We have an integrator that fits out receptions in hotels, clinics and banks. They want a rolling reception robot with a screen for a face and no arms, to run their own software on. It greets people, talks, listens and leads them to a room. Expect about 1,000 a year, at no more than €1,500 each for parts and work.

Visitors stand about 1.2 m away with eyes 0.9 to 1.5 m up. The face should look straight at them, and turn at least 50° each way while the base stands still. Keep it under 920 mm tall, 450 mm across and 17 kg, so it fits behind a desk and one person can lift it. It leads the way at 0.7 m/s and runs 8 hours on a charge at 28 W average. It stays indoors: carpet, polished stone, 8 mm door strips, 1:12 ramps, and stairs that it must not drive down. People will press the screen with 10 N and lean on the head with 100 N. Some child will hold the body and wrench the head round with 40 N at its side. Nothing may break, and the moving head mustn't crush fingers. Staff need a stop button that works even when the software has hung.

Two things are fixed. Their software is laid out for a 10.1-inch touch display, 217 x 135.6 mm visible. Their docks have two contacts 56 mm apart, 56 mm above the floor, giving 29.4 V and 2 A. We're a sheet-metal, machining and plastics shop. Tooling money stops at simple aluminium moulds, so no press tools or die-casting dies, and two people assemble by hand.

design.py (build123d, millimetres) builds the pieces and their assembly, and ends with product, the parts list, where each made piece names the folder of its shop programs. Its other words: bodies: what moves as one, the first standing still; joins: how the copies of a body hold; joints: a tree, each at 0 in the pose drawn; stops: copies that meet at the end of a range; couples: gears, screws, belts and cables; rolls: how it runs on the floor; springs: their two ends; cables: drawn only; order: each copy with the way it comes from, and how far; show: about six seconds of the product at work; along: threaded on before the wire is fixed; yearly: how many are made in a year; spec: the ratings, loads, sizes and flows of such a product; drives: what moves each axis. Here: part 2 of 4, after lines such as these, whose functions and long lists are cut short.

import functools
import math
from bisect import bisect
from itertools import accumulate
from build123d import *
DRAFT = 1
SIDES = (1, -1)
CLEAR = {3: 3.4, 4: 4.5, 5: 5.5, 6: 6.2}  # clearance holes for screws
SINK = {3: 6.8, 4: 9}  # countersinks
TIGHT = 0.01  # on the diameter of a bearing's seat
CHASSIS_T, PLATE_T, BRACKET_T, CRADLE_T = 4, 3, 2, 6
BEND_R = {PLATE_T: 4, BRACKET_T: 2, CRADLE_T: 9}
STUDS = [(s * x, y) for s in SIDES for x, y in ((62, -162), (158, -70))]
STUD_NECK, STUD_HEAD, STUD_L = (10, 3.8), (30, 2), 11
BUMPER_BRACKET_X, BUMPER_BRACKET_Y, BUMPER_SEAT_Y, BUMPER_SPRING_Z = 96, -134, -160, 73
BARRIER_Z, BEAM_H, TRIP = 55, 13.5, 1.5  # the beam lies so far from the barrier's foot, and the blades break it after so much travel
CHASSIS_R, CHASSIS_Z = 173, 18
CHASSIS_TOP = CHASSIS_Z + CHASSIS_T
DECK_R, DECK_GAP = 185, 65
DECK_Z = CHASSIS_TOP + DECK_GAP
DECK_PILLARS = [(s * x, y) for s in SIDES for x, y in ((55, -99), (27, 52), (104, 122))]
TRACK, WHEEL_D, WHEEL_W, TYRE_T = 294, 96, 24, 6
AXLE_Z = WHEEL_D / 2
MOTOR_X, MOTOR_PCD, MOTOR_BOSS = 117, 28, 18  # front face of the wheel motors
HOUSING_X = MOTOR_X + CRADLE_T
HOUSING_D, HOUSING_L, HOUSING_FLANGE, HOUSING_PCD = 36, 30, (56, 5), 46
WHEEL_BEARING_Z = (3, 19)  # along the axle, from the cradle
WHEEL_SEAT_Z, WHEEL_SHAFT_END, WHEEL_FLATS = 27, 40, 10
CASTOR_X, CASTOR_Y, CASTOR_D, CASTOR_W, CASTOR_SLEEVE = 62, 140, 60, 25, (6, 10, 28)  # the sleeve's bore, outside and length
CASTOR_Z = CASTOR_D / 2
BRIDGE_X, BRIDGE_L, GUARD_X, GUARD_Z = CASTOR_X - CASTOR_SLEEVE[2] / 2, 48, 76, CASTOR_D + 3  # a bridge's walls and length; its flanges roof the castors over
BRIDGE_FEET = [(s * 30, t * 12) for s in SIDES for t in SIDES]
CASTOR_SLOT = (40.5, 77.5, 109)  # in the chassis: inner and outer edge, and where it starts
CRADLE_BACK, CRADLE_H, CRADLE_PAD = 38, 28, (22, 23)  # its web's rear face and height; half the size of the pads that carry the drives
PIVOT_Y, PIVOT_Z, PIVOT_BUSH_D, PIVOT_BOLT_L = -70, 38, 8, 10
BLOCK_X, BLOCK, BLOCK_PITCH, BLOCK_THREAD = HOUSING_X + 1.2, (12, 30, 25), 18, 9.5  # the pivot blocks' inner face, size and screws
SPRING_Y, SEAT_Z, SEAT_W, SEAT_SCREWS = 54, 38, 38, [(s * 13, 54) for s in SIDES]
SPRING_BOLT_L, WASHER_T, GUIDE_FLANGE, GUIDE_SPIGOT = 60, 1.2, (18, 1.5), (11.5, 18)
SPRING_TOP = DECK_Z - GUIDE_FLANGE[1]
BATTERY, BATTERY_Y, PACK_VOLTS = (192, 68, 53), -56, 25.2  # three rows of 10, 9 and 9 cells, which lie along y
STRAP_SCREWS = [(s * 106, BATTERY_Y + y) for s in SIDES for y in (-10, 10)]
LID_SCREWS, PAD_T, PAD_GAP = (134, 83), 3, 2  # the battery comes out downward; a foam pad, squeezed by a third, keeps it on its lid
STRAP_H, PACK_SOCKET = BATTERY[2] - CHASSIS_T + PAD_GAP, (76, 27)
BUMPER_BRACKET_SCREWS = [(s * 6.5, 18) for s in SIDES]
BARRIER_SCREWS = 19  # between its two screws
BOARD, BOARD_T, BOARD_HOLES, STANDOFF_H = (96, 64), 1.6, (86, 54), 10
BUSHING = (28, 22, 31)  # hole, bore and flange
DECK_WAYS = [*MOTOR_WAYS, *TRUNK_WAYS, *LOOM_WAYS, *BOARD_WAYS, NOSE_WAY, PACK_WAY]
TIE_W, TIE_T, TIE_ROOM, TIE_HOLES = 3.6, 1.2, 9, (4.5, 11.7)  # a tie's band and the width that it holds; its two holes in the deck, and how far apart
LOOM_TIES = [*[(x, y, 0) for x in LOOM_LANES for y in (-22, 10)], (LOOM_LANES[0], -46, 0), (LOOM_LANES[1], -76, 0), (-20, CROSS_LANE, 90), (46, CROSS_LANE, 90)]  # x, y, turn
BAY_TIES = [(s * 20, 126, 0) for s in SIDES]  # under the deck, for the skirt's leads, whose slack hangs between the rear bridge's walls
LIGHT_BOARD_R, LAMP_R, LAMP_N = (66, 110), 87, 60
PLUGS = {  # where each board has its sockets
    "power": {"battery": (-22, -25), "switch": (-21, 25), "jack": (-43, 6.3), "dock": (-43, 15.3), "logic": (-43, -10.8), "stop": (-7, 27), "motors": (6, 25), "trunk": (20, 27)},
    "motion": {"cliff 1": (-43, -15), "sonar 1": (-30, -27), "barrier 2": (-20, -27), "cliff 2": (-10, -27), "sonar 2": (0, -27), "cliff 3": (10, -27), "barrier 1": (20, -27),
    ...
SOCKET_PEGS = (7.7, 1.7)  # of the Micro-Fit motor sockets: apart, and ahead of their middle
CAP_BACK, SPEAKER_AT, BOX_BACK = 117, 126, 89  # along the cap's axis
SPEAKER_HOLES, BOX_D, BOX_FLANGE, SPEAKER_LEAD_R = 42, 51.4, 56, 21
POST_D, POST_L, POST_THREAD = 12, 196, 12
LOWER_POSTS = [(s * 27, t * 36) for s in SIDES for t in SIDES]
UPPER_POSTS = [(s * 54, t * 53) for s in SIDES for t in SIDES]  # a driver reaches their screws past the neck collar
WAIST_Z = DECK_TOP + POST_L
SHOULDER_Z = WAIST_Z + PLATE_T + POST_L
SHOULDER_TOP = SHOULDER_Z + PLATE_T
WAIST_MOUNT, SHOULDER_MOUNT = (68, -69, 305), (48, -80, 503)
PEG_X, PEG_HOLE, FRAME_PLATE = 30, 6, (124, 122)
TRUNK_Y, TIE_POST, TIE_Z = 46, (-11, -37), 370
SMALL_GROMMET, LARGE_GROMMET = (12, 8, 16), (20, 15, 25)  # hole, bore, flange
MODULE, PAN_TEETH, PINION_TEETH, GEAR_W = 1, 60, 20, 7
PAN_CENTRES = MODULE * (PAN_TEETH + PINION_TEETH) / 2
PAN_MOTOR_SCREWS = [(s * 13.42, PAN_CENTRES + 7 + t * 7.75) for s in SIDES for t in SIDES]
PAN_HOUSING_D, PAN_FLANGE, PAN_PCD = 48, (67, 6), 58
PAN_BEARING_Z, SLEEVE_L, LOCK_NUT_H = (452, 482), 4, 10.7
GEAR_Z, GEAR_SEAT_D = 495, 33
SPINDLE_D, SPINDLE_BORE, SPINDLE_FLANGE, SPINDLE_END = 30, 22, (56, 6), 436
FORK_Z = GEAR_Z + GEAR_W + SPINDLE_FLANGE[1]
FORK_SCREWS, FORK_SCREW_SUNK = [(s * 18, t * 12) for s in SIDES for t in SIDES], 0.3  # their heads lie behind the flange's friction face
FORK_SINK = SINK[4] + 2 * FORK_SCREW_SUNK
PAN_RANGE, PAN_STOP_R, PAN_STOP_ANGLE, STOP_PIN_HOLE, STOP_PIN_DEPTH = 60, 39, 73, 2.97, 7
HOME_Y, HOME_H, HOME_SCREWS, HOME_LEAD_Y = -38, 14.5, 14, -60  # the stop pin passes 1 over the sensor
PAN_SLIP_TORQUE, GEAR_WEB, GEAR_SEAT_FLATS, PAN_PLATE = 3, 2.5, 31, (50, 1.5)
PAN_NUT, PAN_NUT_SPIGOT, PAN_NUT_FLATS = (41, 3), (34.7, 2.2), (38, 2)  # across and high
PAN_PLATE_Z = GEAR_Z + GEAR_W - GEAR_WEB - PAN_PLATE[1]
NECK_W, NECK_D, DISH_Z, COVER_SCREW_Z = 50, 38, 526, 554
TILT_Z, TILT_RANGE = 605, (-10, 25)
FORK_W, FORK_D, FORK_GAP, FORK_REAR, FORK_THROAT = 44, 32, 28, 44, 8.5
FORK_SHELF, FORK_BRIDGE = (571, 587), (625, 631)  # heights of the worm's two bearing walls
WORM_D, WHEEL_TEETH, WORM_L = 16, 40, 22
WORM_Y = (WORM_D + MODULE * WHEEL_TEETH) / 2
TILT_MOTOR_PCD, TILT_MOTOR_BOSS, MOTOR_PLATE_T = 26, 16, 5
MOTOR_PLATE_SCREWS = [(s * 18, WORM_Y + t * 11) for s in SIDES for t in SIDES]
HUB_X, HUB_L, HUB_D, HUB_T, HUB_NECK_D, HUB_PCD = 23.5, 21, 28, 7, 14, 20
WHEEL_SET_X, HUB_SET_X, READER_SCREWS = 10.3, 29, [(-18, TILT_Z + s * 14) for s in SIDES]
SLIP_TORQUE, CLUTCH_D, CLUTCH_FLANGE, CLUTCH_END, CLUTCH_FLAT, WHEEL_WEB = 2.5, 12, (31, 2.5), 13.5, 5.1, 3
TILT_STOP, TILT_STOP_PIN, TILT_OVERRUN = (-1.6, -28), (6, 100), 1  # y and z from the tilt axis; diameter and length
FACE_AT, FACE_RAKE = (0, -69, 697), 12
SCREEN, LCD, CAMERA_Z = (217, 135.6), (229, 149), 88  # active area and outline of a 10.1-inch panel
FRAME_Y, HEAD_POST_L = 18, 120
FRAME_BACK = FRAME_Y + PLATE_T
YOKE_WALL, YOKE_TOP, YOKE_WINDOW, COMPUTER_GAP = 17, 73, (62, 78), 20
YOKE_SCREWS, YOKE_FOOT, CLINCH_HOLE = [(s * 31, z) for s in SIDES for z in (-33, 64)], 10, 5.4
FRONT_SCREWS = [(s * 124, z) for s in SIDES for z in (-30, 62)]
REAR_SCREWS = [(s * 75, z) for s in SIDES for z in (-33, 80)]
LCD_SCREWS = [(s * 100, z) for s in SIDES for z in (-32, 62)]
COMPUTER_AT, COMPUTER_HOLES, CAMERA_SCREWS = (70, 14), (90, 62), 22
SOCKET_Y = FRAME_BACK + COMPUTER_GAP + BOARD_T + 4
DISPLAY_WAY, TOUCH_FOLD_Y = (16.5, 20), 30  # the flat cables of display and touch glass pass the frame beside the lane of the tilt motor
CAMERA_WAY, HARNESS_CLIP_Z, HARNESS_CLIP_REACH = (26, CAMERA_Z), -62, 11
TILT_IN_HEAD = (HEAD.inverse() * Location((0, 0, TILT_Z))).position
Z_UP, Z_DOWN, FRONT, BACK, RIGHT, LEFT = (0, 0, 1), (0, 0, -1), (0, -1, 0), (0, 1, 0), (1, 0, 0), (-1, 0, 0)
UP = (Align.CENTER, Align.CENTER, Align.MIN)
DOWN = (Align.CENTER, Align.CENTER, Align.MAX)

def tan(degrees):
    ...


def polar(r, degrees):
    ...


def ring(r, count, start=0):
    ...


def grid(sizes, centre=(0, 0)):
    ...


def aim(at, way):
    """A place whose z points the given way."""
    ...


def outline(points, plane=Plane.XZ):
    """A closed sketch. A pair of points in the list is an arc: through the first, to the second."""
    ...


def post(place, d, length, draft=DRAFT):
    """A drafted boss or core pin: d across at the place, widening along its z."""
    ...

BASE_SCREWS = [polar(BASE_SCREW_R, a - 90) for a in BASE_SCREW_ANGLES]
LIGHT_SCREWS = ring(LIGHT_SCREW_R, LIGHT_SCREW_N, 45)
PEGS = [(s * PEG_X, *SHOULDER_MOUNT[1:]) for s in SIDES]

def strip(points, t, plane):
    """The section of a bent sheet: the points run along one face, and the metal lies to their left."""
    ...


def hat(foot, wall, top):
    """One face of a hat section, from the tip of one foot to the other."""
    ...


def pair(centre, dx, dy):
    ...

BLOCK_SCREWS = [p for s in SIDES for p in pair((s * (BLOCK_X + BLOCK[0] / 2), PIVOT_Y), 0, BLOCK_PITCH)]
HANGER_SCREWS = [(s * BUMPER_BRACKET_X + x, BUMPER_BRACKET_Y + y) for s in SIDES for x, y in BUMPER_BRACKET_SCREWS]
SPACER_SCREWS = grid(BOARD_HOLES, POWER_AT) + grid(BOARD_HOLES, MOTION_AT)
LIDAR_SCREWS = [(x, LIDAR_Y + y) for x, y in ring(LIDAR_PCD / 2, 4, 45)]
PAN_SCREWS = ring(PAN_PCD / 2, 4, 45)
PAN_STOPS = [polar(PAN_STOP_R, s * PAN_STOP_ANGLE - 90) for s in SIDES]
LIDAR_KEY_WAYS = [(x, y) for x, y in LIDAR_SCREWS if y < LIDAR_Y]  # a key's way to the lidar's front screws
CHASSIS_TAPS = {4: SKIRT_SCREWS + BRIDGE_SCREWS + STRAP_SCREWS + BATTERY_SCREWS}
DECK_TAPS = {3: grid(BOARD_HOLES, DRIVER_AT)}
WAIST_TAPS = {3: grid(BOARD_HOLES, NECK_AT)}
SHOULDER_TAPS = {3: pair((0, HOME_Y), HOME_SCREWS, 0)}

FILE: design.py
FRAME_TAPS = grid(COMPUTER_HOLES, COMPUTER_AT)


def holes(*groups, plane=Plane.XY):
    """A sketch of round holes: (diameter, centres) for each size."""
    with BuildSketch(plane) as sketch:
        for d, centres in groups:
            with Locations(*centres):
                Circle(d / 2)
    return sketch.sketch


def make_chassis_plate():
    inner, outer, start = CASTOR_SLOT
    with BuildPart() as plate:
        with BuildSketch():
            Circle(CHASSIS_R)
            for x, wide in ((MOTOR_X - 3, 2 * CRADLE_BACK + 4), (TRACK / 2 - WHEEL_W / 2 - 2, WHEEL_D - 3)):  # room for a drive, and for its wheel
                with Locations(*[(s * (x + 50), 0) for s in SIDES]):
                    RectangleRounded(100, wide, 3, mode=Mode.SUBTRACT)
            with Locations(*grid((inner + outer, 2 * start + 80))):  # the tongue between two slots carries a castor bridge
                RectangleRounded(outer - inner, 80, 5, mode=Mode.SUBTRACT)
            with Locations((0, BATTERY_Y)):
                RectangleRounded(BATTERY[0] + 2, BATTERY[1] + 2, 3, mode=Mode.SUBTRACT)
        extrude(amount=CHASSIS_T)
        extrude(holes(*CHASSIS_TAPS.items(), (CLEAR[3], SPACER_SCREWS), (CLEAR[4], DECK_PILLARS + BLOCK_SCREWS), (7, LIDAR_KEY_WAYS), (14, [(0, SPRING_Y)])), amount=CHASSIS_T, mode=Mode.SUBTRACT)
    return plate.part


def make_deck():
    ties = [p for x, y, a in LOOM_TIES + BAY_TIES for p in pair((x, y), *polar(TIE_HOLES[1], a))]
    with BuildPart() as deck:
        with BuildSketch():
            Circle(DECK_R)
            with Locations(*[(s * (HOUSING_X + 48), 0) for s in SIDES]):  # open to the edge, so that a wheel slides off its shaft
                RectangleRounded(100, 88, 5, mode=Mode.SUBTRACT)
        extrude(amount=PLATE_T)
        extrude(holes(*DECK_TAPS.items(), (CLEAR[3], LIDAR_SCREWS), (CLEAR[4], DECK_PILLARS + BASE_SCREWS + HANGER_SCREWS), (CLEAR[5], [*LOWER_POSTS, *STUDS, (0, SPRING_Y)]),
                      (BUSHING[0], DECK_WAYS), (TIE_HOLES[0], ties)), amount=PLATE_T, mode=Mode.SUBTRACT)
    return deck.part


BRIDGE_Z = CHASSIS_Z - PLATE_T
BRIDGE_SINKS = [aim((x, y, 0), Z_DOWN) for x, y in BRIDGE_FEET]
BRIDGE_AXLES = [aim((s * BRIDGE_X, 0, CASTOR_Z - BRIDGE_Z), (s, 0, 0)) for s in SIDES]


def make_castor_bridge():
    """A channel under the chassis, with a castor outside each wall; its origin is the middle of its underside."""
    with BuildPart() as bridge:
        top = GUARD_Z - BRIDGE_Z
        extrude(strip([(x, top - z) for x, z in hat(GUARD_X, BRIDGE_X, top)], PLATE_T, Plane.XZ), amount=BRIDGE_L / 2, both=True)
        with Locations(*BRIDGE_SINKS):
            CounterSinkHole(CLEAR[4] / 2, SINK[4] / 2, PLATE_T, 90)
        with Locations(*BRIDGE_AXLES):
            Hole(CLEAR[6] / 2, PLATE_T)
        with BuildSketch():
            with Locations(*[(x, y + CASTOR_Y + 5) for x, y in LIDAR_KEY_WAYS]):
                SlotCenterToCenter(10, 7, rotation=90)
        extrude(amount=PLATE_T, mode=Mode.SUBTRACT)
    return bridge.part


CRADLE_SIDES = [Plane((s * HOUSING_X, 0, 0), BACK, (s, 0, 0)) for s in SIDES]
CRADLE_PIVOTS = [aim((s * HOUSING_X, PIVOT_Y, PIVOT_Z - AXLE_Z), (s, 0, 0)) for s in SIDES]
CRADLE_TAPS = [aim((x, CRADLE_BACK, z - AXLE_Z), BACK) for x, z in SEAT_SCREWS]


def make_drive_cradle():
    """One bent U carries both drives and trails from two pivots; its origin is the middle of the axle."""
    (wide, high), nose, level = CRADLE_PAD, PIVOT_Y - 10, PIVOT_Z - AXLE_Z
    with BuildPart() as cradle:
        extrude(strip([(HOUSING_X, 0), (HOUSING_X, CRADLE_BACK), (-HOUSING_X, CRADLE_BACK), (-HOUSING_X, 0)], CRADLE_T, Plane.XY), amount=CRADLE_H / 2, both=True)
        with BuildSketch(Plane.YZ.offset(MOTOR_X), Plane.YZ.offset(-HOUSING_X)) as arms:
            Polygon((wide, -high), (wide, high), (-wide, high), (nose, level + 8), (nose, level - 10), (-wide, -high), align=None)
            fillet(arms.vertices(), 5)
        extrude(amount=CRADLE_T)
        for side in CRADLE_SIDES:
            extrude(holes((MOTOR_BOSS, [(0, 0)]), (4, ring(HOUSING_PCD / 2, 4, 45)), plane=side), amount=-CRADLE_T, mode=Mode.SUBTRACT)
            with Locations(*[side * Location(p) for p in ring(MOTOR_PCD / 2, 4, 45)]):
                CounterSinkHole(CLEAR[3] / 2, SINK[3] / 2, CRADLE_T, 90)
        with Locations(*CRADLE_PIVOTS):
            Hole(PIVOT_BUSH_D / 2, CRADLE_T)  # H7, for the bush
        with Locations(*CRADLE_TAPS):
            Hole(2, CRADLE_T)  # M4
    return cradle.part


BLOCK_PIVOT, BLOCK_TAPS = aim((0, 0, PIVOT_Z - CHASSIS_TOP), LEFT), [aim((x, y, 0), Z_DOWN) for x, y in pair((BLOCK[0] / 2, 0), 0, BLOCK_PITCH)]


def make_pivot_block():
    """A slice of bar; its origin is on the chassis, under the face that looks to the cradle."""
    with BuildPart() as block:
        Box(*BLOCK, align=(Align.MIN, Align.CENTER, Align.MIN))
        with Locations(BLOCK_PIVOT):
            Hole(2.5, BLOCK[0])  # M5
        with Locations(*BLOCK_TAPS):
            Hole(2, BLOCK_THREAD)  # M4
    return block.part


def make_spring_seat():
    """An angle on the cradle's back; its origin is its heel."""
    bolt, top = SPRING_Y - CRADLE_BACK, AXLE_Z + CRADLE_H / 2 - 1 - SEAT_Z
    with BuildPart() as seat:
        extrude(strip([(0, top), (0, 0), (bolt + 11, 0)], PLATE_T, Plane.YZ), amount=SEAT_W / 2, both=True)
        with BuildSketch():
            with Locations((0, bolt + 1.2)):
                SlotOverall(10, 6.6, rotation=90)
        extrude(amount=PLATE_T, mode=Mode.SUBTRACT)
        extrude(holes((CLEAR[4], [(x, z - SEAT_Z) for x, z in SEAT_SCREWS]), plane=Plane.XZ), amount=-PLATE_T, mode=Mode.SUBTRACT)
    return seat.part


def make_battery_strap():
    long, wide, high = BATTERY[0] / 2 + 1, BATTERY[1] / 2 + 0.8 + BRACKET_T, STRAP_H
    with BuildPart() as strap:
        extrude(strip(hat(112, long, high), BRACKET_T, Plane.XZ), amount=18, both=True)
        extrude(strip([(wide, high - 12), (wide, high + BRACKET_T), (-wide, high + BRACKET_T), (-wide, high - 12)], BRACKET_T, Plane.YZ), amount=11, both=True)
        extrude(holes((CLEAR[4], [(x, y - BATTERY_Y) for x, y in STRAP_SCREWS])), amount=BRACKET_T, mode=Mode.SUBTRACT)
    return strap.part


def make_battery_lid():
    with BuildPart() as lid:
        with BuildSketch():
            RectangleRounded(BATTERY[0], BATTERY[1] - 8, 4)
            with GridLocations(LID_SCREWS[0], 0, 2, 1):
                SlotCenterToCenter(LID_SCREWS[1], 15, rotation=90)
        extrude(amount=PLATE_T)
        with Locations(*[aim((x, y, 0), (0, 0, -1)) for x, y in grid(LID_SCREWS)]):
            CounterSinkHole(CLEAR[4] / 2, SINK[4] / 2, counter_sink_angle=90)
    return lid.part


BUMPER_BRACKET_TAPS = [(Location(p), 4) for p in BUMPER_BRACKET_SCREWS] + [
    (aim((0, 0, z - DECK_Z), FRONT), d) for z, d in ((BUMPER_SPRING_Z, 4), *[(BARRIER_Z + s * BARRIER_SCREWS / 2, 3) for s in SIDES])]


def make_bumper_bracket():
    """It hangs from the deck, and carries a spring and a light barrier."""
    with BuildPart() as bracket:
        extrude(strip([(26, 0), (0, 0), (0, BARRIER_Z - 14 - DECK_Z)], PLATE_T, Plane.YZ), amount=12, both=True)
        for place, d in BUMPER_BRACKET_TAPS:
            with Locations(place):
                Hole(d / 2, PLATE_T)
    return bracket.part


def shell_holes(d, mount, level):
    """A pair of holes for the front shell, in a flange."""
    x, y, z = mount
    return holes((d, [(s * x, z - level) for s in SIDES]), plane=Plane.XZ.offset(-y))


def make_waist_plate():
    x, y, z = WAIST_MOUNT
    with BuildPart() as plate:
        extrude(strip([(y, z + 8 - WAIST_Z), (y, 0), (y + 28, 0)], PLATE_T, Plane.YZ), amount=x + 9, both=True)
        with BuildSketch():
            RectangleRounded(*FRAME_PLATE, 6)
        extrude(amount=PLATE_T)
        extrude(holes(*WAIST_TAPS.items(), (CLEAR[4], [TIE_POST]), (CLEAR[5], LOWER_POSTS + UPPER_POSTS), (LARGE_GROMMET[0], [(0, TRUNK_Y)])), amount=PLATE_T, mode=Mode.SUBTRACT)
        extrude(shell_holes(CLEAR[4], WAIST_MOUNT, WAIST_Z), amount=-PLATE_T, mode=Mode.SUBTRACT)
    return plate.part


def make_shoulder_plate():
    x, y, z = SHOULDER_MOUNT
    with BuildPart() as plate:
        extrude(strip([(y, z + 8 - SHOULDER_Z), (y, 0), (0, 0)], PLATE_T, Plane.YZ), amount=x + 7, both=True)
        with BuildSketch():
            RectangleRounded(*FRAME_PLATE, 6)
        extrude(amount=PLATE_T)
        extrude(holes(*SHOULDER_TAPS.items(), (CLEAR[3], PAN_MOTOR_SCREWS), (CLEAR[4], PAN_SCREWS + PAN_STOPS), (CLEAR[5], UPPER_POSTS),
                      (PAN_HOUSING_D + 0.2, [(0, 0)]), (12.2, [(0, PAN_CENTRES)]), (SMALL_GROMMET[0], [(0, HOME_LEAD_Y)])), amount=PLATE_T, mode=Mode.SUBTRACT)
        for d, mount in ((CLEAR[4], SHOULDER_MOUNT), (PEG_HOLE, PEGS[0])):
            extrude(shell_holes(d, mount, SHOULDER_Z), amount=-PLATE_T, mode=Mode.SUBTRACT)
    return plate.part


HUB_SCREWS = ring(HUB_PCD / 2, 3, 90)


def ear_profile():
    """A wall of the yoke, about the tilt axis. Its slot drops over the tilt pin, and opens into a sector whose flanks meet the stop pin."""
    root, wall, top = FRAME_BACK + PLATE_T + BEND_R[PLATE_T] - TILT_IN_HEAD.Y, FRAME_BACK + YOKE_WALL - TILT_IN_HEAD.Y, YOKE_TOP - TILT_IN_HEAD.Z
    reach, slot, pin = math.hypot(*TILT_STOP), TILT_BORE / 2 + 0.1, TILT_STOP_PIN[0] / 2
    swing = math.degrees(math.atan2(*TILT_STOP[::-1])) + FACE_RAKE + TILT_RANGE[1] + TILT_OVERRUN
    near, far, heel = (tuple(Vector(polar(r, swing)) + Vector(polar(off, swing + 90)))[:2] for r, off in ((reach - 5, pin), (reach + 6, pin), (reach + 6, pin + 10)))
    chin, nape, knee, throat = (-16, -34), (12, 18), (wall + 14, 48), (wall, 48)
    with BuildSketch() as ear:
        add(outline([(root, -YOKE_FOOT), chin, (-slot, chin[1]), (-slot, 0), ((0, slot), (slot, 0)), (slot, -16), near, far, heel, nape, knee, throat, (wall, top), (root, top)], Plane.XY))
        for corner, r in ((chin, 5), (heel, 4), (near, 1.5), (nape, 12), (knee, 8), (throat, 6)):
            fillet(ear.vertices().sort_by_distance((*corner, 0))[0], r)
        add(holes((CLEAR[3], HUB_SCREWS)), mode=Mode.SUBTRACT)
    return ear.sketch


def make_head_yoke():
    half, root, foot = HUB_X + HUB_L + PLATE_T, FRAME_BACK + PLATE_T + BEND_R[PLATE_T], TILT_IN_HEAD.Z - YOKE_FOOT
    with BuildPart() as yoke:
        extrude(strip([(-half, root + 1), (-half, FRAME_BACK), (half, FRAME_BACK), (half, root + 1)], PLATE_T, Plane.XY.offset(foot)), amount=YOKE_TOP - foot, dir=Z_UP)
        for x in (-half, half - PLATE_T):
            extrude(Plane((x, TILT_IN_HEAD.Y, TILT_IN_HEAD.Z), BACK, RIGHT) * ear_profile(), amount=PLATE_T, dir=RIGHT)
        with BuildSketch(Plane.XZ.offset(-FRAME_BACK)):
            with Locations((0, COMPUTER_AT[1])):
                RectangleRounded(*YOKE_WINDOW, 6)  # clear of the grommet and the computer's standoffs
            with Locations(*YOKE_SCREWS):
                Circle(CLINCH_HOLE / 2)
        extrude(amount=-PLATE_T, mode=Mode.SUBTRACT)
        extrude(holes((CLEAR[4], [(SOCKET_Y + HARNESS_CLIP_REACH, HARNESS_CLIP_Z)]), plane=Plane.YZ), amount=half, mode=Mode.SUBTRACT)
    return yoke.part


def make_head_frame():
    front = Plane.XZ.offset(-FRAME_Y)
    with BuildPart() as frame:
        with BuildSketch(front):
            with Locations((0, 29)):
                RectangleRounded(264, 140, 10)
        extrude(amount=-PLATE_T)
        extrude(holes((3, FRAME_TAPS), (CLEAR[3], LCD_SCREWS + pair((0, CAMERA_Z), CAMERA_SCREWS, 0)), (4, FRONT_SCREWS), (CLEAR[4], REAR_SCREWS + YOKE_SCREWS),
                      (LARGE_GROMMET[0], [DISPLAY_WAY]), (SMALL_GROMMET[0], [CAMERA_WAY]), plane=front), amount=-PLATE_T, mode=Mode.SUBTRACT)
    return frame.part


def make_motor_plate():
    with BuildPart() as plate:
        with BuildSketch():
            RectangleRounded(FORK_W + 2, 32, 4)
        extrude(amount=MOTOR_PLATE_T)
        extrude(holes((TILT_MOTOR_BOSS, [(0, 0)]), (CLEAR[3], [(x, y - WORM_Y) for x, y in MOTOR_PLATE_SCREWS])), amount=MOTOR_PLATE_T, mode=Mode.SUBTRACT)
        with Locations(*[aim((x, y, 0), (0, 0, -1)) for x, y in ring(TILT_MOTOR_PCD / 2, 4, 45)]):
            CounterSinkHole(CLEAR[3] / 2, SINK[3] / 2, counter_sink_angle=90)
    return plate.part


def make_frame_post():
    with BuildPart() as bar:
        Cylinder(POST_D / 2, POST_L, align=UP)
        with Locations(aim((0, 0, 0), (0, 0, -1)), Location((0, 0, POST_L))):
            Hole(2.5, POST_THREAD)  # M5
    return bar.part


def make_speaker_box():
    """A cup behind the speaker; its origin is the middle of its back."""
    mouth = SPEAKER_AT - BOX_BACK
    with BuildPart() as box:
        with BuildSketch(Plane.XY.offset(mouth)):
            RectangleRounded(BOX_FLANGE, BOX_FLANGE, 6)
        extrude(amount=-2.5)
        add(post(Location(), BOX_D, mouth - 1))
        add(post(Location((0, 0, 2)), BOX_D - 4, mouth), mode=Mode.SUBTRACT)
        extrude(holes((3.2, grid((SPEAKER_HOLES, SPEAKER_HOLES))), (4, [(SPEAKER_LEAD_R, 0)])), amount=mouth, mode=Mode.SUBTRACT)
    return box.part


# ---------------------------------------------------------------- Wheel drives and small turned pieces


def chamfered(points):
    """A half section (radius, z); a third number chamfers that corner."""
    corners = []
    for a, b, c in zip([points[-1], *points], points, [*points[1:], points[0]]):
        here = Vector(b[:2])
        corners += [tuple(here + (Vector(p[:2]) - here).normalized() * b[2])[:2] for p in (a, c)] if len(b) > 2 else [b]
    return corners


def turned(*points):
    return outline(chamfered(points))


SET_SCREW_Z = WHEEL_BEARING_Z[0] + 12
CLIP_Z, CLIP_GROOVE = WHEEL_BEARING_Z[1] + 8, (29.4, 1.3)  # DIN 472, 28 x 1.2


HOUSING_BORE, WHEEL_SEAT_D, SHAFT_SHOULDER_D, SHAFT_COLLAR_D = 28 - TIGHT, 12 + TIGHT, 15, 18  # for two 6001 bearings
MOTOR_SHAFT_D, MOTOR_SHAFT_END, WHEEL_THREAD_Z, SET_SCREW_WAY = 8, WHEEL_BEARING_Z[1] + 2, WHEEL_SHAFT_END - 11, 5


def housing_section():
    flange, thick, pilot, seat = HOUSING_FLANGE[0] / 2, HOUSING_FLANGE[1], MOTOR_BOSS / 2 - 0.02, WHEEL_BEARING_Z[0]
    return [(5, -2.5), (pilot, -2.5, 0.4), (pilot, 0), (flange, 0, 0.4), (flange, thick, 0.4), (HOUSING_D / 2, thick), (HOUSING_D / 2, HOUSING_L, 0.4),
            (HOUSING_BORE / 2, HOUSING_L, 0.5), (HOUSING_BORE / 2, seat), (11, seat), (11, seat - 1), (5, seat - 1)]

def make_bearing_housing():
    thick = HOUSING_FLANGE[1]
    with BuildPart() as housing:
        revolve(turned(*housing_section()), Axis.Z)
        with Locations((0, 0, CLIP_Z)):
            Cylinder(CLIP_GROOVE[0] / 2, CLIP_GROOVE[1], align=UP, mode=Mode.SUBTRACT)
        extrude(holes((CLEAR[4], ring(HOUSING_PCD / 2, 4, 45))), amount=thick, mode=Mode.SUBTRACT)
        with Locations(aim((HOUSING_D / 2, 0, SET_SCREW_Z), (1, 0, 0))):
            Hole(SET_SCREW_WAY / 2, 6)
    return housing.part


def wheel_shaft_section():
    (start, outer), seat, shoulder, collar, bore = WHEEL_BEARING_Z, WHEEL_SEAT_D / 2, SHAFT_SHOULDER_D / 2, SHAFT_COLLAR_D / 2, MOTOR_SHAFT_D / 2
    return [(bore, start, 0.3), (seat, start, 0.4), (seat, start + 8), (shoulder, start + 8), (shoulder, start + 8.8), (collar, start + 8.8), (collar, outer - 0.8),
            (shoulder, outer - 0.8), (shoulder, outer), (seat, outer), (seat, WHEEL_SHAFT_END, 0.5),
            (2.5, WHEEL_SHAFT_END), (2.5, WHEEL_THREAD_Z), (0, WHEEL_THREAD_Z), (0, MOTOR_SHAFT_END), (bore, MOTOR_SHAFT_END)]


def make_wheel_shaft():
    with BuildPart() as shaft:
        revolve(turned(*wheel_shaft_section()), Axis.Z)
        with Locations(*[(0, s * (WHEEL_FLATS / 2 + 2), WHEEL_SEAT_Z - 0.5) for s in SIDES]):
            Box(12, 4, 20, align=UP, mode=Mode.SUBTRACT)
        with Locations(aim((SHAFT_COLLAR_D / 2, 0, SET_SCREW_Z), (1, 0, 0))):
            Hole(2, 7)  # M4
    return shaft.part


RIM_R, RIM_START = WHEEL_D / 2 - TYRE_T, TRACK / 2 - WHEEL_W / 2 - HOUSING_X
RIM_END, RIM_MIDDLE, HUB_END = RIM_START + WHEEL_W, RIM_START + WHEEL_W / 2, WHEEL_SHAFT_END + 0.3
RIM_KEYS, RIM_KEY = 24, (2.5, 5.5, 2.4)  # teeth round the rim, which the tyre is moulded over: height, length and thickness


def make_wheel_hub():
    web = RIM_END - 2.8
    with BuildPart() as hub:
        revolve(outline([(0, WHEEL_SEAT_Z), (8.3, WHEEL_SEAT_Z), (8.45, web), (RIM_R - 2.8, web), (RIM_R - 2.5, RIM_START), (RIM_R - 0.2, RIM_START), (RIM_R, RIM_MIDDLE),
                         (RIM_R - 0.2, RIM_END), (8.45, RIM_END), (8.3, HUB_END), (0, HUB_END)]), Axis.Z)
        with BuildSketch(Plane.XY.offset(RIM_MIDDLE)):
            with PolarLocations(RIM_R + RIM_KEY[0] / 2 - 0.5, RIM_KEYS):
                RectangleRounded(RIM_KEY[0] + 1, RIM_KEY[1], 0.5)
        extrude(amount=RIM_KEY[2])
        with BuildSketch(Plane.XY.offset(web)):
            with PolarLocations(RIM_R - 12.5, 8):
                Rectangle(22, 1.8)
        extrude(amount=-6, taper=DRAFT)
        with BuildSketch():
            Circle(6.03)
            Rectangle(14, WHEEL_FLATS + 0.06, mode=Mode.INTERSECT)
        extrude(amount=HUB_END, mode=Mode.SUBTRACT)
    return hub.part


def make_tyre():
    with BuildPart() as tyre:
        with BuildSketch(Plane.XZ) as section:
            Polygon((RIM_R - 0.2, RIM_START), (WHEEL_D / 2, RIM_START), (WHEEL_D / 2, RIM_END), (RIM_R - 0.2, RIM_END), align=None)
            fillet(section.vertices().group_by(Axis.X)[-1], 4)
        revolve(axis=Axis.Z)
        add(make_wheel_hub(), mode=Mode.SUBTRACT)
    return tyre.part


GUIDE_SECTION = [(2.65, 0), (2.65, -GUIDE_FLANGE[1]), (3.25, -GUIDE_FLANGE[1]), (3.25, -GUIDE_FLANGE[1] - GUIDE_SPIGOT[1]), (GUIDE_SPIGOT[0] / 2, -GUIDE_FLANGE[1] - GUIDE_SPIGOT[1], 1.5),
                 (GUIDE_SPIGOT[0] / 2, -GUIDE_FLANGE[1]), (GUIDE_FLANGE[0] / 2, -GUIDE_FLANGE[1]), (GUIDE_FLANGE[0] / 2, 0, 0.3)]


def make_spring_guide():
    """Its spigot centres the drive spring, and the bolt's shoulder clamps its flange; its origin is on the deck's underside."""
    with BuildPart() as guide:
        revolve(turned(*GUIDE_SECTION), Axis.Z)
    return guide.part


CONTACT_RELIEF = (3, 1.8)
CONTACT_SECTION = [(0, -10), (2, -10, 0.4), (2, -CONTACT_RELIEF[1]), (CONTACT_RELIEF[0] / 2, -CONTACT_RELIEF[1]), (CONTACT_RELIEF[0] / 2, 0), (6, 0), (6, 2, 0.8), (0, 2)]  # M4 stud


def make_dock_contact():
    with BuildPart() as contact:
        revolve(turned(*CONTACT_SECTION), Axis.Z)
    return contact.part


STUD_SECTION = [(2.5, -STUD_L), (7, -STUD_L), (STUD_HEAD[0] / 2, -STUD_NECK[1] - STUD_HEAD[1]), (STUD_HEAD[0] / 2, -STUD_NECK[1], 0.5), (STUD_NECK[0] / 2, -STUD_NECK[1]),
                (STUD_NECK[0] / 2, 0, 0.3), (2.5, 0)]  # M5 right through


def make_bumper_stud():
    """Its origin is on the deck's underside."""
    with BuildPart() as stud:
        revolve(turned(*STUD_SECTION), Axis.Z)
    return stud.part


# ---------------------------------------------------------------- Pan and tilt

BACKLASH = 0.1
PAN_FLOOR = PAN_BEARING_Z[0] - 3
RING_GROOVE = (43.2, 1.6)  # for a snap ring SB 42


def teeth(count, z=0, turn=0):
    """Involute teeth of 20 degrees, the first one on x."""
    pitch = MODULE * count / 2
    base, root, tip = pitch * math.cos(math.radians(20)), pitch - 1.25 * MODULE, pitch + MODULE

    def half(r):
        unwound = [math.tan(a) - a for a in (math.radians(20), math.acos(min(base / r, 1)))]
        return math.degrees((math.pi * MODULE - 2 * BACKLASH) / 4 / pitch + unwound[0] - unwound[1])

    mid, points = pitch - 0.2 * MODULE, []
    for a in (turn + 360 * k / count for k in range(count)):
        points += [polar(root, a - half(root) * 1.08), (polar(mid, a - half(mid)), polar(tip, a - half(tip))),
                   polar(tip, a + half(tip)), (polar(mid, a + half(mid)), polar(root, a + half(root) * 1.08))]
    return outline(points, Plane.XY.offset(z))


PAN_BORE, PAN_LIP_D, RING_GROOVE_Z = 42 - TIGHT, 38.5, PAN_BEARING_Z[1] + 7 - SHOULDER_TOP  # for two 6806 bearings


def pan_housing_section():
    flange, thick, body = PAN_FLANGE[0] / 2, PAN_FLANGE[1], PAN_HOUSING_D / 2
    floor, seat = PAN_FLOOR - SHOULDER_TOP, PAN_BEARING_Z[0] - SHOULDER_TOP
    return [(PAN_LIP_D / 2, floor), (body, floor, 0.8), (body, 0), (flange, 0, 0.4), (flange, thick, 0.4), (PAN_BORE / 2, thick, 0.6), (PAN_BORE / 2, seat), (PAN_LIP_D / 2, seat)]


def make_pan_housing():
    """Its origin is on the shoulder plate."""
    thick = PAN_FLANGE[1]
    with BuildPart() as housing:
        revolve(turned(*pan_housing_section()), Axis.Z)
        with Locations((0, 0, RING_GROOVE_Z)):
            Cylinder(RING_GROOVE[0] / 2, RING_GROOVE[1], align=UP, mode=Mode.SUBTRACT)
        extrude(holes((4, PAN_SCREWS)), amount=thick, mode=Mode.SUBTRACT)
    return housing.part


SPINDLE_THREAD, SPINDLE_PITCH, SPINDLE_RELIEF = (SPINDLE_END - FORK_Z, PAN_BEARING_Z[0] - 3.5 - FORK_Z), 1.5, (27.8, 3)  # M30 x 1.5
GEAR_SEAT_THREAD = (PAN_BEARING_Z[1] + 7 - FORK_Z, PAN_PLATE_Z - FORK_Z)  # M33 x 1, from the bearing's shoulder to the pressure plate
GEAR_SEAT_FLAT_Z = 0.5 - SPINDLE_FLANGE[1] - GEAR_WEB  # the flats run on past the plate, so that it follows the web's wear


def two_flats(across, z):
    """What is milled off a round piece to leave two flats, toward +y and -y."""
    with BuildSketch(Plane.XY.offset(z)) as waste:
        with GridLocations(0, 2 * across, 1, 2):
            Rectangle(across, across)
    return waste.sketch


def spindle_section():
    flange, thick, r, seat = SPINDLE_FLANGE[0] / 2, SPINDLE_FLANGE[1], SPINDLE_D / 2, GEAR_SEAT_D / 2
    (end, relief), (neck, long), shoulder = SPINDLE_THREAD, SPINDLE_RELIEF, GEAR_SEAT_THREAD[0]
    return [(SPINDLE_BORE / 2, end, 0.6), (r, end, 1), (r, relief), (neck / 2, relief), (neck / 2, relief + long), (r, relief + long), (r, shoulder), (seat, shoulder, 0.6),
            (seat, -thick), (flange, -thick, 0.3), (flange, 0, 0.3), (SPINDLE_BORE / 2, 0, 0.6)]


def make_pan_spindle():
    """Its origin is the top face, on which the fork stands."""
    flange, thick = SPINDLE_FLANGE[0] / 2, SPINDLE_FLANGE[1]
    with BuildPart() as spindle:
        revolve(turned(*spindle_section()), Axis.Z)
        extrude(two_flats(GEAR_SEAT_FLATS, GEAR_SEAT_FLAT_Z), amount=GEAR_SEAT_THREAD[0] - GEAR_SEAT_FLAT_Z, mode=Mode.SUBTRACT)
        with Locations(*[aim((x, y, -thick), (0, 0, -1)) for x, y in FORK_SCREWS]):
            CounterSinkHole(CLEAR[4] / 2, FORK_SINK / 2, thick, 90)
        with Locations(aim((0, -flange, -thick / 2), (0, -1, 0))):
            Hole(STOP_PIN_HOLE / 2, STOP_PIN_DEPTH + 0.7)  # reamed, for the stop pin
    return spindle.part


SPACER_L = PAN_BEARING_Z[1] - PAN_BEARING_Z[0] - 7


def spacer_section(length, collar=()):
    return [(SPINDLE_D / 2 + 0.1, 0), (17, 0, 0.3), *collar, (17, length, 0.3), (SPINDLE_D / 2 + 0.1, length, 0.3)]


PILOT_D = 41  # a collar that keeps the spacer within 0.5 of the axis until the spindle comes
SPACER_SECTION = spacer_section(SPACER_L, [(17, 2), (PILOT_D / 2, 2, 0.3), (PILOT_D / 2, 7, 0.3), (17, 7)])
SLEEVE_SECTION = spacer_section(SLEEVE_L)


def make_bearing_spacer():
    with BuildPart() as spacer:
        revolve(turned(*SPACER_SECTION), Axis.Z)
    return spacer.part


def make_nut_sleeve():
    with BuildPart() as sleeve:
        revolve(turned(*SLEEVE_SECTION), Axis.Z)
    return sleeve.part


def gear_section(tip):
    bore, recess, web = GEAR_SEAT_D / 2 + 0.05, PAN_PLATE[0] / 2 + 0.6, GEAR_W - GEAR_WEB
    return [(recess, 0, 0.3), (tip, 0), (tip, GEAR_W), (bore, GEAR_W, 0.4), (bore, web), (recess, web)]


def make_pan_gear():
    """The clutch's plate and washers lie in its recess."""
    with BuildPart() as gear:
        extrude(teeth(PAN_TEETH), amount=GEAR_W, dir=(0, 0, 1))
        revolve(turned(*gear_section(MODULE * PAN_TEETH)), Axis.Z, mode=Mode.INTERSECT)
    return gear.part


def make_pan_pressure_plate():
    """It slides on the spindle's two flats, and keeps the slipping gear from turning the washers and the nut."""
    with BuildPart() as plate:
        with BuildSketch():
            Circle(PAN_PLATE[0] / 2)
        extrude(amount=PAN_PLATE[1])
        with BuildSketch():
            Circle(GEAR_SEAT_D / 2 + 0.15)
            Rectangle(PAN_PLATE[0], GEAR_SEAT_FLATS + 0.25, mode=Mode.INTERSECT)
        extrude(amount=PAN_PLATE[1], mode=Mode.SUBTRACT)
    return plate.part


def pan_nut_section(bore, *mouth):
    (d, high), (spigot, long) = PAN_NUT, PAN_NUT_SPIGOT
    return [(bore / 2, -high, *mouth), (d / 2, -high, 0.3), (d / 2, 0), (spigot / 2, 0), (spigot / 2, long, 0.3), (bore / 2, long, *mouth)]


def make_pan_clutch_nut():
    """M33 x 1; its origin is the washers' seat. The spigot centres them, and meets the plate before they are flat."""
    with BuildPart() as nut:
        revolve(turned(*pan_nut_section(GEAR_SEAT_D)), Axis.Z)
        extrude(two_flats(PAN_NUT_FLATS[0], -PAN_NUT[1]), amount=PAN_NUT_FLATS[1], mode=Mode.SUBTRACT)
    return nut.part


PINION_HUB, PINION_SCREW_Z, NECK_SHAFT_D = (15, 6), GEAR_W + 2.6, 6


def make_pan_pinion():
    with BuildPart() as pinion:
        extrude(teeth(PINION_TEETH), amount=GEAR_W, dir=(0, 0, 1))
        Cylinder(PINION_HUB[0] / 2, GEAR_W + PINION_HUB[1], align=UP)
        Hole(NECK_SHAFT_D / 2)
        with Locations(aim((PINION_HUB[0] / 2, 0, PINION_SCREW_Z), (1, 0, 0))):
            Hole(1.5, 6)  # M3
    return pinion.part


FORK_WEB, FORK_FOOT, FORK_POCKET_R, FORK_WINDOW_R, FORK_CABLE_D = 3, 8, 6.5, 5.2, 20
FORK_THREADS, LEAD_IN = {3: 6.5, 4: 11.5}, 0.3  # depth by thread; chamfer of the bearing seats
TILT_SEAT_D, WORM_SEATS = 22 - TIGHT, (16 - TIGHT, 24 - TIGHT)  # for two F608, an F688 and a 6901
TILT_STOP_HOLE = TILT_STOP_PIN[0] - 0.03


def fork_profile():
    """The fork seen from the side, from its foot up."""
    front, back, shelf, top = -FORK_D / 2, FORK_D / 2, FORK_SHELF[0] - FORK_Z, FORK_BRIDGE[1] - FORK_Z
    with BuildSketch(Plane.YZ) as profile:
        Polygon((front, 0), (back, 0), (back, shelf), (FORK_REAR, shelf), (FORK_REAR, top), (front, top), align=None)
        for corner, r in (((back, shelf), FORK_THROAT), ((FORK_REAR, shelf), 6), ((front, top), 6)):
            fillet(profile.vertices().sort_by_distance((*corner, 0))[0], r)
    return profile.sketch


def fork_channel():
    """Open to the front: the harness runs in it, and the worm wheel turns at its top."""
    with BuildSketch(Plane.XZ.offset(FORK_D / 2)) as channel:
        with Locations((0, FORK_FOOT)):
            RectangleRounded(FORK_GAP, FORK_BRIDGE[1] - FORK_Z + 4, FORK_POCKET_R, align=(Align.CENTER, Align.MIN))
    return channel.sketch


def fork_window():
    with BuildSketch(Plane.XZ.offset(-FORK_REAR)) as window:
        with Locations((0, FORK_SHELF[1] - FORK_Z)):
            RectangleRounded(FORK_GAP, FORK_BRIDGE[0] - FORK_SHELF[1], FORK_WINDOW_R, align=(Align.CENTER, Align.MIN))
    return window.sketch


def make_tilt_fork():
    top = FORK_BRIDGE[1] - FORK_Z
    with BuildPart() as fork:
        extrude(fork_profile(), amount=FORK_W / 2, both=True)
        extrude(fork_channel(), amount=FORK_D - FORK_WEB, dir=(0, 1, 0), mode=Mode.SUBTRACT)
        extrude(fork_window(), amount=FORK_REAR - FORK_D / 2 + FORK_WEB + 1, dir=(0, -1, 0), mode=Mode.SUBTRACT)
        with Locations(*[aim((s * FORK_W / 2, 0, TILT_Z - FORK_Z), (s, 0, 0)) for s in SIDES]):
            CounterSinkHole(TILT_SEAT_D / 2, TILT_SEAT_D / 2 + LEAD_IN, FORK_W / 2, 90)
        with Locations(aim((FORK_W / 2, TILT_STOP[0], TILT_Z + TILT_STOP[1] - FORK_Z), RIGHT)):
            Hole(TILT_STOP_HOLE / 2, FORK_W)  # reamed, for the stop pin
        with Locations((0, WORM_Y, top)):
            CounterSinkHole(WORM_SEATS[1] / 2, WORM_SEATS[1] / 2 + LEAD_IN, FORK_BRIDGE[1] - FORK_BRIDGE[0] + FORK_WINDOW_R, 90)
            Hole(WORM_SEATS[0] / 2, top - FORK_SHELF[0] + FORK_Z + FORK_THROAT)
        with Locations(*[(x, y, top) for x, y in MOTOR_PLATE_SCREWS], *[aim((x, -FORK_D / 2, z - FORK_Z), (0, -1, 0)) for x, z in READER_SCREWS]):
            Hole(1.5, FORK_THREADS[3])
        with Locations(*[aim((s * FORK_W / 2, 0, COVER_SCREW_Z - FORK_Z), (s, 0, 0)) for s in SIDES]):
            Hole(1.5, 9)
        with Locations(*[aim((x, y, 0), (0, 0, -1)) for x, y in FORK_SCREWS]):
            Hole(2, FORK_THREADS[4])
        with Locations(aim((0, 0, 0), (0, 0, -1))):
            Hole(FORK_CABLE_D / 2, FORK_FOOT + FORK_POCKET_R)
    return fork.part


WORM_LEAD = math.pi * MODULE
WORM_HELIX = math.degrees(math.atan(MODULE / WORM_D))
WORM_PHASE = (WHEEL_TEETH * FACE_RAKE - 180) % 360  # where its groove crosses z = 0
WORM_GROOVE = WORM_LEAD / 2 + BACKLASH  # wide on the pitch line
WORM_FOOT, WORM_TOP, WORM_SCREW_Z = FORK_SHELF[1] + 1.1 - TILT_Z, FORK_BRIDGE[0] - TILT_Z, 17
WHEEL_FACE, TILT_BORE = 10, 8


WORM_TIP, WORM_ROOT = WORM_D / 2 + MODULE, WORM_D / 2 - 1.25 * MODULE  # radii
WORM_JOURNALS, WORM_NECK_D, WORM_BORE_Z = (8 + TIGHT / 2, 12 + TIGHT), 10.4, WORM_SCREW_Z - 3.5


def worm_section():
    half, low, high, collar = WORM_L / 2, WORM_JOURNALS[0] / 2, WORM_JOURNALS[1] / 2, WORM_ROOT - 0.1
    return [(0, WORM_FOOT - 5), (low, WORM_FOOT - 5, 0.4), (low, WORM_FOOT), (WORM_NECK_D / 2, WORM_FOOT), (WORM_NECK_D / 2, -half), (WORM_TIP, -half), (WORM_TIP, half, 1), (collar, half), (collar, WORM_TOP),
            (high, WORM_TOP), (high, WORM_TOP + 5.8, 0.4), (NECK_SHAFT_D / 2, WORM_TOP + 5.8, 0.3), (NECK_SHAFT_D / 2, WORM_BORE_Z), (0, WORM_BORE_Z)]


def make_worm():
    """Single start, right hand; its origin is level with the tilt axis."""
    tip, root = WORM_TIP + 0.3, WORM_ROOT
    flanks = [(r, s * (WORM_GROOVE / 2 + (r - WORM_D / 2) * tan(20))) for r, s in ((root, -1), (tip, -1), (tip, 1), (root, 1))]
    groove = Solid.sweep(outline(flanks).face(), Edge.make_helix(WORM_LEAD, WORM_LEAD, WORM_D / 2), is_frenet=True)
    with BuildPart() as worm:
        revolve(turned(*worm_section()), Axis.Z)
        for k in range(-4, 4):
            add(Location((0, 0, k * WORM_LEAD), (0, 0, WORM_PHASE)) * groove, mode=Mode.SUBTRACT)
        with Locations(aim((root, 0, WORM_SCREW_Z), (1, 0, 0))):
            Hole(1.5, 5)  # M3
    return worm.part


TILT_FLAT, ENCODER_SEAT = 3, (12, WHEEL_FACE / 2 + CLUTCH_FLANGE[1], 6)  # the flat's height over the axis; bore, start and width of the encoder ring
MOUTH = TILT_BORE / 2 + LEAD_IN - TILT_FLAT  # chamfer of the hole that the broach follows


def d_bore():
    with BuildSketch() as bore:
        Circle(TILT_BORE / 2)
        with Locations((0, TILT_FLAT)):
            Rectangle(TILT_BORE, TILT_BORE, align=(Align.CENTER, Align.MIN), mode=Mode.SUBTRACT)
    return bore.sketch


PLATE_SEAT = WHEEL_WEB - WHEEL_FACE / 2  # the pressure plate lies on the wheel's web, in its recess


def wheel_section(tip):
    half, bore, recess = WHEEL_FACE / 2, CLUTCH_D / 2 + 0.05, CLUTCH_FLANGE[0] / 2 + 0.5
    return [(bore, -half), (tip, -half), (tip, half), (recess, half, 0.3), (recess, PLATE_SEAT), (bore, PLATE_SEAT)]


def make_worm_wheel():
    """Acetal, and greased for life. The hob goes straight through and leaves no throat; the flanks give to the worm instead"""
    twist = math.degrees(WHEEL_FACE * tan(WORM_HELIX) / (MODULE * WHEEL_TEETH / 2))
    with BuildPart() as wheel:
        loft([teeth(WHEEL_TEETH, s * WHEEL_FACE / 2, s * twist / 2) for s in SIDES], ruled=True)
        revolve(turned(*wheel_section(MODULE * WHEEL_TEETH)), Axis.Z, mode=Mode.INTERSECT)
    return wheel.part


CLUTCH_FLAT_Z, CLUTCH_THREAD_Z = PLATE_SEAT - 0.5, PLATE_SEAT + 1.5


def clutch_section():
    (bore, start, wide), face, flange, r, relief = ENCODER_SEAT, -WHEEL_FACE / 2, CLUTCH_FLANGE[0] / 2, CLUTCH_D / 2, TILT_BORE / 2 + 0.25
    seat = bore / 2 - 0.015
    return [(relief, -start - wide), (seat, -start - wide, 0.3), (seat, -start), (flange, -start, 0.3), (flange, face, 0.3), (r, face), (r, CLUTCH_END, 0.6),
            (TILT_FLAT, CLUTCH_END, MOUTH), (TILT_FLAT, face), (relief, face)]


def make_clutch_hub():
    """Its stem is threaded M12 x 1, and has a flat for the pressure plate."""
    with BuildPart() as hub:
        revolve(turned(*clutch_section()), Axis.Z)
        extrude(d_bore(), amount=CLUTCH_END, both=True, mode=Mode.SUBTRACT)
        with Locations((0, CLUTCH_FLAT, CLUTCH_FLAT_Z)):
            Box(CLUTCH_D, 2, 2 * CLUTCH_END, align=(Align.CENTER, Align.MIN, Align.MIN), mode=Mode.SUBTRACT)
        with Locations(aim((0, CLUTCH_FLAT, WHEEL_SET_X), BACK)):
            Hole(1.5, CLUTCH_FLAT)  # M3
    return hub.part


def make_pressure_plate():
    with BuildPart() as plate:
        Cylinder(CLUTCH_FLANGE[0] / 2, BRACKET_T, align=UP)
        with BuildSketch():
            Circle(CLUTCH_D / 2 + 0.1)
            with Locations((0, CLUTCH_FLAT + 0.1)):
                Rectangle(CLUTCH_D, 2, align=(Align.CENTER, Align.MIN), mode=Mode.SUBTRACT)
        extrude(amount=BRACKET_T, mode=Mode.SUBTRACT)
    return plate.part


TILT_PIN_D, TILT_PIN_L, TILT_PIN_FLAT = TILT_BORE - 0.01, 2 * (HUB_X + HUB_L + 3), TILT_FLAT - 0.02
TILT_SHOULDERS = (CLUTCH_END - LEAD_IN, HUB_X + LEAD_IN)  # the pin stays round between them: one stops in the clutch hub, the other in a tilt hub


def make_tilt_pin():
    with BuildPart() as pin:
        Cylinder(TILT_PIN_D / 2, TILT_PIN_L)
        chamfer(pin.edges().filter_by(GeomType.CIRCLE), 0.5)
        for z, end in zip(TILT_SHOULDERS, (Align.MAX, Align.MIN)):
            with Locations((0, TILT_PIN_FLAT, z)):
                Box(TILT_BORE, TILT_BORE, TILT_PIN_L, align=(Align.CENTER, Align.MIN, end), mode=Mode.SUBTRACT)
    return pin.part


HUB_SECTION = [(TILT_FLAT, 0, MOUTH), (HUB_NECK_D / 2, 0, 1), (HUB_NECK_D / 2, HUB_L - HUB_T), (HUB_D / 2, HUB_L - HUB_T, 0.4), (HUB_D / 2, HUB_L, 0.4), (TILT_FLAT, HUB_L)]


def make_tilt_hub():
    """Its neck bears on a bearing's inner ring."""
    with BuildPart() as hub:
        revolve(turned(*HUB_SECTION), Axis.Z)
        extrude(d_bore(), amount=HUB_L, mode=Mode.SUBTRACT)
        extrude(holes((3, HUB_SCREWS), plane=Plane.XY.offset(HUB_L)), amount=-HUB_T, mode=Mode.SUBTRACT)
        with Locations(aim((0, HUB_NECK_D / 2, HUB_SET_X - HUB_X), BACK)):
            Hole(1.5, HUB_NECK_D / 2)  # M3
    return hub.part


# ---------------------------------------------------------------- Springs and boards

DRIVE_SPRING = dict(wire=1.5, outer=15, active_coils=11, free_length=63, fitted_length=SPRING_TOP - SEAT_Z - PLATE_T)  # 30 N: with the drives' own weight, 69 N on the tyres
BUMPER_SPRING = dict(wire=0.7, outer=9, active_coils=7, free_length=38, fitted_length=BUMPER_BRACKET_Y - BUMPER_SEAT_Y)  # 6 N each


def coil(spring):
    with BuildPart() as tube:
        Cylinder(spring["outer"] / 2, spring["fitted_length"], align=UP)
        Hole(spring["outer"] / 2 - spring["wire"])
    return tube.part


def make_drive_spring():
    return coil(DRIVE_SPRING)


def make_bumper_spring():
    return coil(BUMPER_SPRING)


def make_board():
    """The power, motion, driver and neck boards share one outline."""
    with BuildPart() as board:
        with BuildSketch():
            RectangleRounded(*BOARD, 3)
        extrude(amount=BOARD_T)
        extrude(holes((3.2, grid(BOARD_HOLES))), amount=BOARD_T, mode=Mode.SUBTRACT)
    return board.part


def make_driver_board():
    with BuildPart() as board:
        add(make_board())
        for x, y in (PLUGS["driver"][f"motor {n}"] for n in (1, 2)):
            extrude(holes((3, pair((x, y - SOCKET_PEGS[1]), SOCKET_PEGS[0], 0))), amount=BOARD_T, mode=Mode.SUBTRACT)
    return board.part


def make_light_board():
    with BuildPart() as board:
        Cylinder(LIGHT_BOARD_R[1], BOARD_T, align=UP)
        extrude(holes((2 * LIGHT_BOARD_R[0], [(0, 0)]), (3.2, LIGHT_SCREWS)), amount=BOARD_T, mode=Mode.SUBTRACT)
    return board.part


# ---------------------------------------------------------------- Bought parts

HEADS = {"ISO4762": {3: (5.5, 3), 4: (7, 4), 5: (8.5, 5), 6: (10, 6)}, "ISO7380": {3: (5.7, 1.65), 4: (7.6, 2.2), 5: (9.5, 2.75)}, "TAPPING": {2.9: (5.5, 2.4), 3.5: (6.6, 2.9), 4.2: (8, 3.5)}}


@functools.cache
def make_screw(name):
    kind, size = name.split()
    d, length = map(float, size.lstrip("M").split("x"))
    r, key = d / 2, {3: 2, 4: 2.5, 5: 3, 6: 5}.get(d, 2.2)
    if kind == "ISO10642":
        head, top = [(r, -0.62 * d), (1.12 * d, 0)], 0
    elif kind == "ISO4026":
        head, top, key = [(r, 0)], 0, d / 2
    else:
        wide, top = HEADS[kind][d]
        crown = [(wide / 2, top - 0.4), (wide / 2 - 0.4, top)] if kind == "ISO4762" else [(wide / 2, 0.2 * top), ((0.38 * wide, 0.72 * top), (0.22 * wide, top))]
        head = [(r, 0), (wide / 2, 0), *crown]
    tip = [(0.1 * d, -length), (r, 0.8 * d - length)] if kind == "TAPPING" else [(0.76 * r, -length), (r, 0.12 * d - length)]
    with BuildPart() as screw:
        revolve(outline([(0, -length), *tip, *head, (0, top)]), Axis.Z)
        with BuildSketch(Plane.XY.offset(top)):
            if kind == "TAPPING":
                Rectangle(d * 0.9, 0.7)
                Rectangle(0.7, d * 0.9)
            else:
                RegularPolygon(key / 2, 6, major_radius=False)
        extrude(amount=-0.35 * d, mode=Mode.SUBTRACT)
    return screw.part


def make_nut(d, flats, height, collar=0):
    with BuildPart() as nut:
        with BuildSketch():
            RegularPolygon(flats / 2, 6, major_radius=False)
        extrude(amount=height)
        Cylinder(flats / 2 - 0.3, height + collar, align=UP)
        Hole(d / 2)
    return nut.part


def make_round(*points):
    """A plain round part, from its half section."""
    with BuildPart() as part:
        revolve(turned(*points), Axis.Z)
    return part.part


def make_tube(bore, outer, length, z=0):
    return make_round((bore / 2, z), (outer / 2, z), (outer / 2, z + length), (bore / 2, z + length))


def make_grommet(hole, bore, flange):
    with BuildPart() as grommet:
        with Locations((0, 0, -1), (0, 0, PLATE_T + 1)):
            Cylinder(flange / 2, 2)
        fillet(grommet.edges(), 0.8)
        Cylinder(hole / 2, PLATE_T, align=UP)
        Hole(bore / 2)
    return grommet.part


def make_cable_clip():
    """A P-clip, drawn closed; the cable runs along y."""
    with BuildPart() as clip:
        with BuildSketch(Plane.XZ):
            Rectangle(HARNESS_CLIP_REACH + 5, 2.6, align=Align.MIN)
            with Locations((0, 4.2)):
                Circle(4.2)
                Circle(3, mode=Mode.SUBTRACT)
        extrude(amount=5, both=True)
        with Locations((HARNESS_CLIP_REACH, 0)):
            Hole(2.2)
    return clip.part


def make_cable_tie(r):
    with BuildPart() as tie:
        Cylinder(r + 1.2, 3.6)
        with Locations((0, -r - 2.4)):
            Box(6.4, 4.6, 6.2)
        Hole(r)
    return tie.part


def make_deck_tie(high):
    """A cable tie through two holes of the deck, round leads that run along y; z = 0 is the face that they lie on."""
    with BuildPart() as tie:
        with BuildSketch(Plane.XZ):
            with Locations((0, (high - PLATE_T) / 2)):
                RectangleRounded(TIE_ROOM + 2 * TIE_T, high + PLATE_T + 2 * TIE_T, TIE_T + 0.5)
                RectangleRounded(TIE_ROOM, high + PLATE_T, 0.5, mode=Mode.SUBTRACT)
        extrude(amount=TIE_W / 2, both=True)
        with Locations((0, 0, high)):
            Box(4.6, 6.2, 4, align=UP)
    return tie.part


def make_skirt_clip():
    """A hook on an adhesive pad, for two leads that run along x; z = 0 is the tape, which follows the skirt's wall."""
    with BuildPart() as clip:
        extrude(outline([(-8, 0), (8, 0), (8, 1.5), (-2.6, 1.5), (-2.6, 4.1), (2.6, 4.1), (3.6, 3.2), (5.6, 4.6), (5, 5.3), (-3.8, 5.3), (-3.8, 1.5), (-8, 1.5)], Plane.YZ), amount=5, both=True)
    return clip.part


def make_snap_bushing(hole, bore, flange):
    """z = 0 is the sheet's underside. Two fingers rise from its lower rim, and their barbs catch under the sheet."""
    r, foot, top = hole / 2 - 0.1, -7, PLATE_T + 1.5
    with BuildPart() as bushing:
        revolve(outline([(r, -5), (r + 0.5, -0.4), (r + 0.5, 0), (r, 0)]), Axis.Z)
        Box(6, 2 * flange, 2 * flange, mode=Mode.INTERSECT)
        revolve(turned((r - 1, foot), (r, foot, 0.4), (r, PLATE_T), (flange / 2, PLATE_T), (flange / 2, top, 0.5), (bore / 2, top, 0.6), (bore / 2, PLATE_T, 0.4), (r - 1, PLATE_T)), Axis.Z)
        with BuildSketch(Plane.XZ):
            with Locations((0, foot + 1.5)):
                Rectangle(8, PLATE_T - foot - 2, align=(Align.CENTER, Align.MIN))
                Rectangle(6, PLATE_T - foot - 3, align=(Align.CENTER, Align.MIN), mode=Mode.SUBTRACT)
        extrude(amount=flange, both=True, mode=Mode.SUBTRACT)
    return bushing.part


def make_standoff(d, flats, length, stud=0):
    """A hexagon spacer, tapped at the top, and tapped or with a stud at the bottom."""
    with BuildPart() as standoff:
        with BuildSketch():
            RegularPolygon(flats / 2, 6, major_radius=False)
        extrude(amount=length)
        with Locations(Location((0, 0, length)), *[aim((0, 0, 0), (0, 0, -1))] * (not stud)):
            Hole(d / 2, 6 if stud else 10)
        if stud:
            Cylinder(d / 2, stud, align=DOWN)
    return standoff.part


HEXAGON_STANDOFF_M = 3  # thread, major diameter
HEXAGON_STANDOFF_L = STANDOFF_H  # length
HEXAGON_STANDOFF_AF = 5.5  # width across flats
HEXAGON_STANDOFF_DEPTH = 5.0  # thread depth from each end


def make_hexagon_standoff_standoff():
    with BuildPart() as standoff:
        Cylinder(0.59 * HEXAGON_STANDOFF_AF, HEXAGON_STANDOFF_L, align=UP)
        chamfer(standoff.edges().filter_by(GeomType.CIRCLE), 0.08 * HEXAGON_STANDOFF_AF)  # turned ends, which cut the hexagon's corners
        with BuildSketch():
            RegularPolygon(HEXAGON_STANDOFF_AF / 2, 6, major_radius=False, rotation=30)
        extrude(amount=HEXAGON_STANDOFF_L, mode=Mode.INTERSECT)
        with Locations((0, 0, 0), (0, 0, HEXAGON_STANDOFF_L - HEXAGON_STANDOFF_DEPTH)):
            Cylinder(HEXAGON_STANDOFF_M / 2, HEXAGON_STANDOFF_DEPTH, align=UP, mode=Mode.SUBTRACT)
    return standoff.part


FLANGED_BUSH_BORE = 6  # shaft diameter
FLANGED_BUSH_OD = PIVOT_BUSH_D  # housing bore
FLANGED_BUSH_L = 6  # length in all, flange included
FLANGED_BUSH_FLANGE = 12  # flange diameter
FLANGED_BUSH_T = 1  # flange thickness
FLANGED_BUSH_CH = 0.5  # length of the lead-in outside


def make_flanged_bush_bush():
    with BuildPart() as bush:
        with Locations((0, 0, FLANGED_BUSH_T - FLANGED_BUSH_L)):
            Cylinder(FLANGED_BUSH_OD / 2, FLANGED_BUSH_L, align=UP)
        chamfer(bush.edges().filter_by(GeomType.CIRCLE).sort_by(Axis.Z)[0], FLANGED_BUSH_CH, FLANGED_BUSH_CH * tan(30), reference=bush.faces().filter_by(GeomType.CYLINDER)[0])
        Cylinder(FLANGED_BUSH_FLANGE / 2, FLANGED_BUSH_T, align=UP)
        Cylinder(FLANGED_BUSH_BORE / 2, 3 * FLANGED_BUSH_L, mode=Mode.SUBTRACT)
        rims = bush.edges().filter_by(GeomType.CIRCLE)
        chamfer(rims.group_by(Axis.Z)[-1].sort_by(SortBy.RADIUS)[0], 0.3 * FLANGED_BUSH_T)
        fillet(rims.group_by(Axis.Z)[-1].sort_by(SortBy.RADIUS)[-1], 0.2 * FLANGED_BUSH_T)
    return bush.part


def make_shoulder_screw(length):
    """ISO 7379, shoulder 6 f9, M5."""
    with BuildPart() as screw:
        revolve(turned((0, -length - 9.5), (2.5, -length - 9.5, 0.5), (2.5, -length), (2.98, -length), (2.98, 0), (5, 0), (5, 4.5, 0.4), (0, 4.5)), Axis.Z)
        with BuildSketch(Plane.XY.offset(4.5)):
            RegularPolygon(1.5, 6, major_radius=False)
        extrude(amount=-2.4, mode=Mode.SUBTRACT)
    return screw.part


def make_inner_ring(bore, outer, width):
    race = bore / 2 + 0.16 * (outer - bore)
    return make_round((bore / 2, 0, 0.3), (race, 0), (race, width), (bore / 2, width, 0.3))
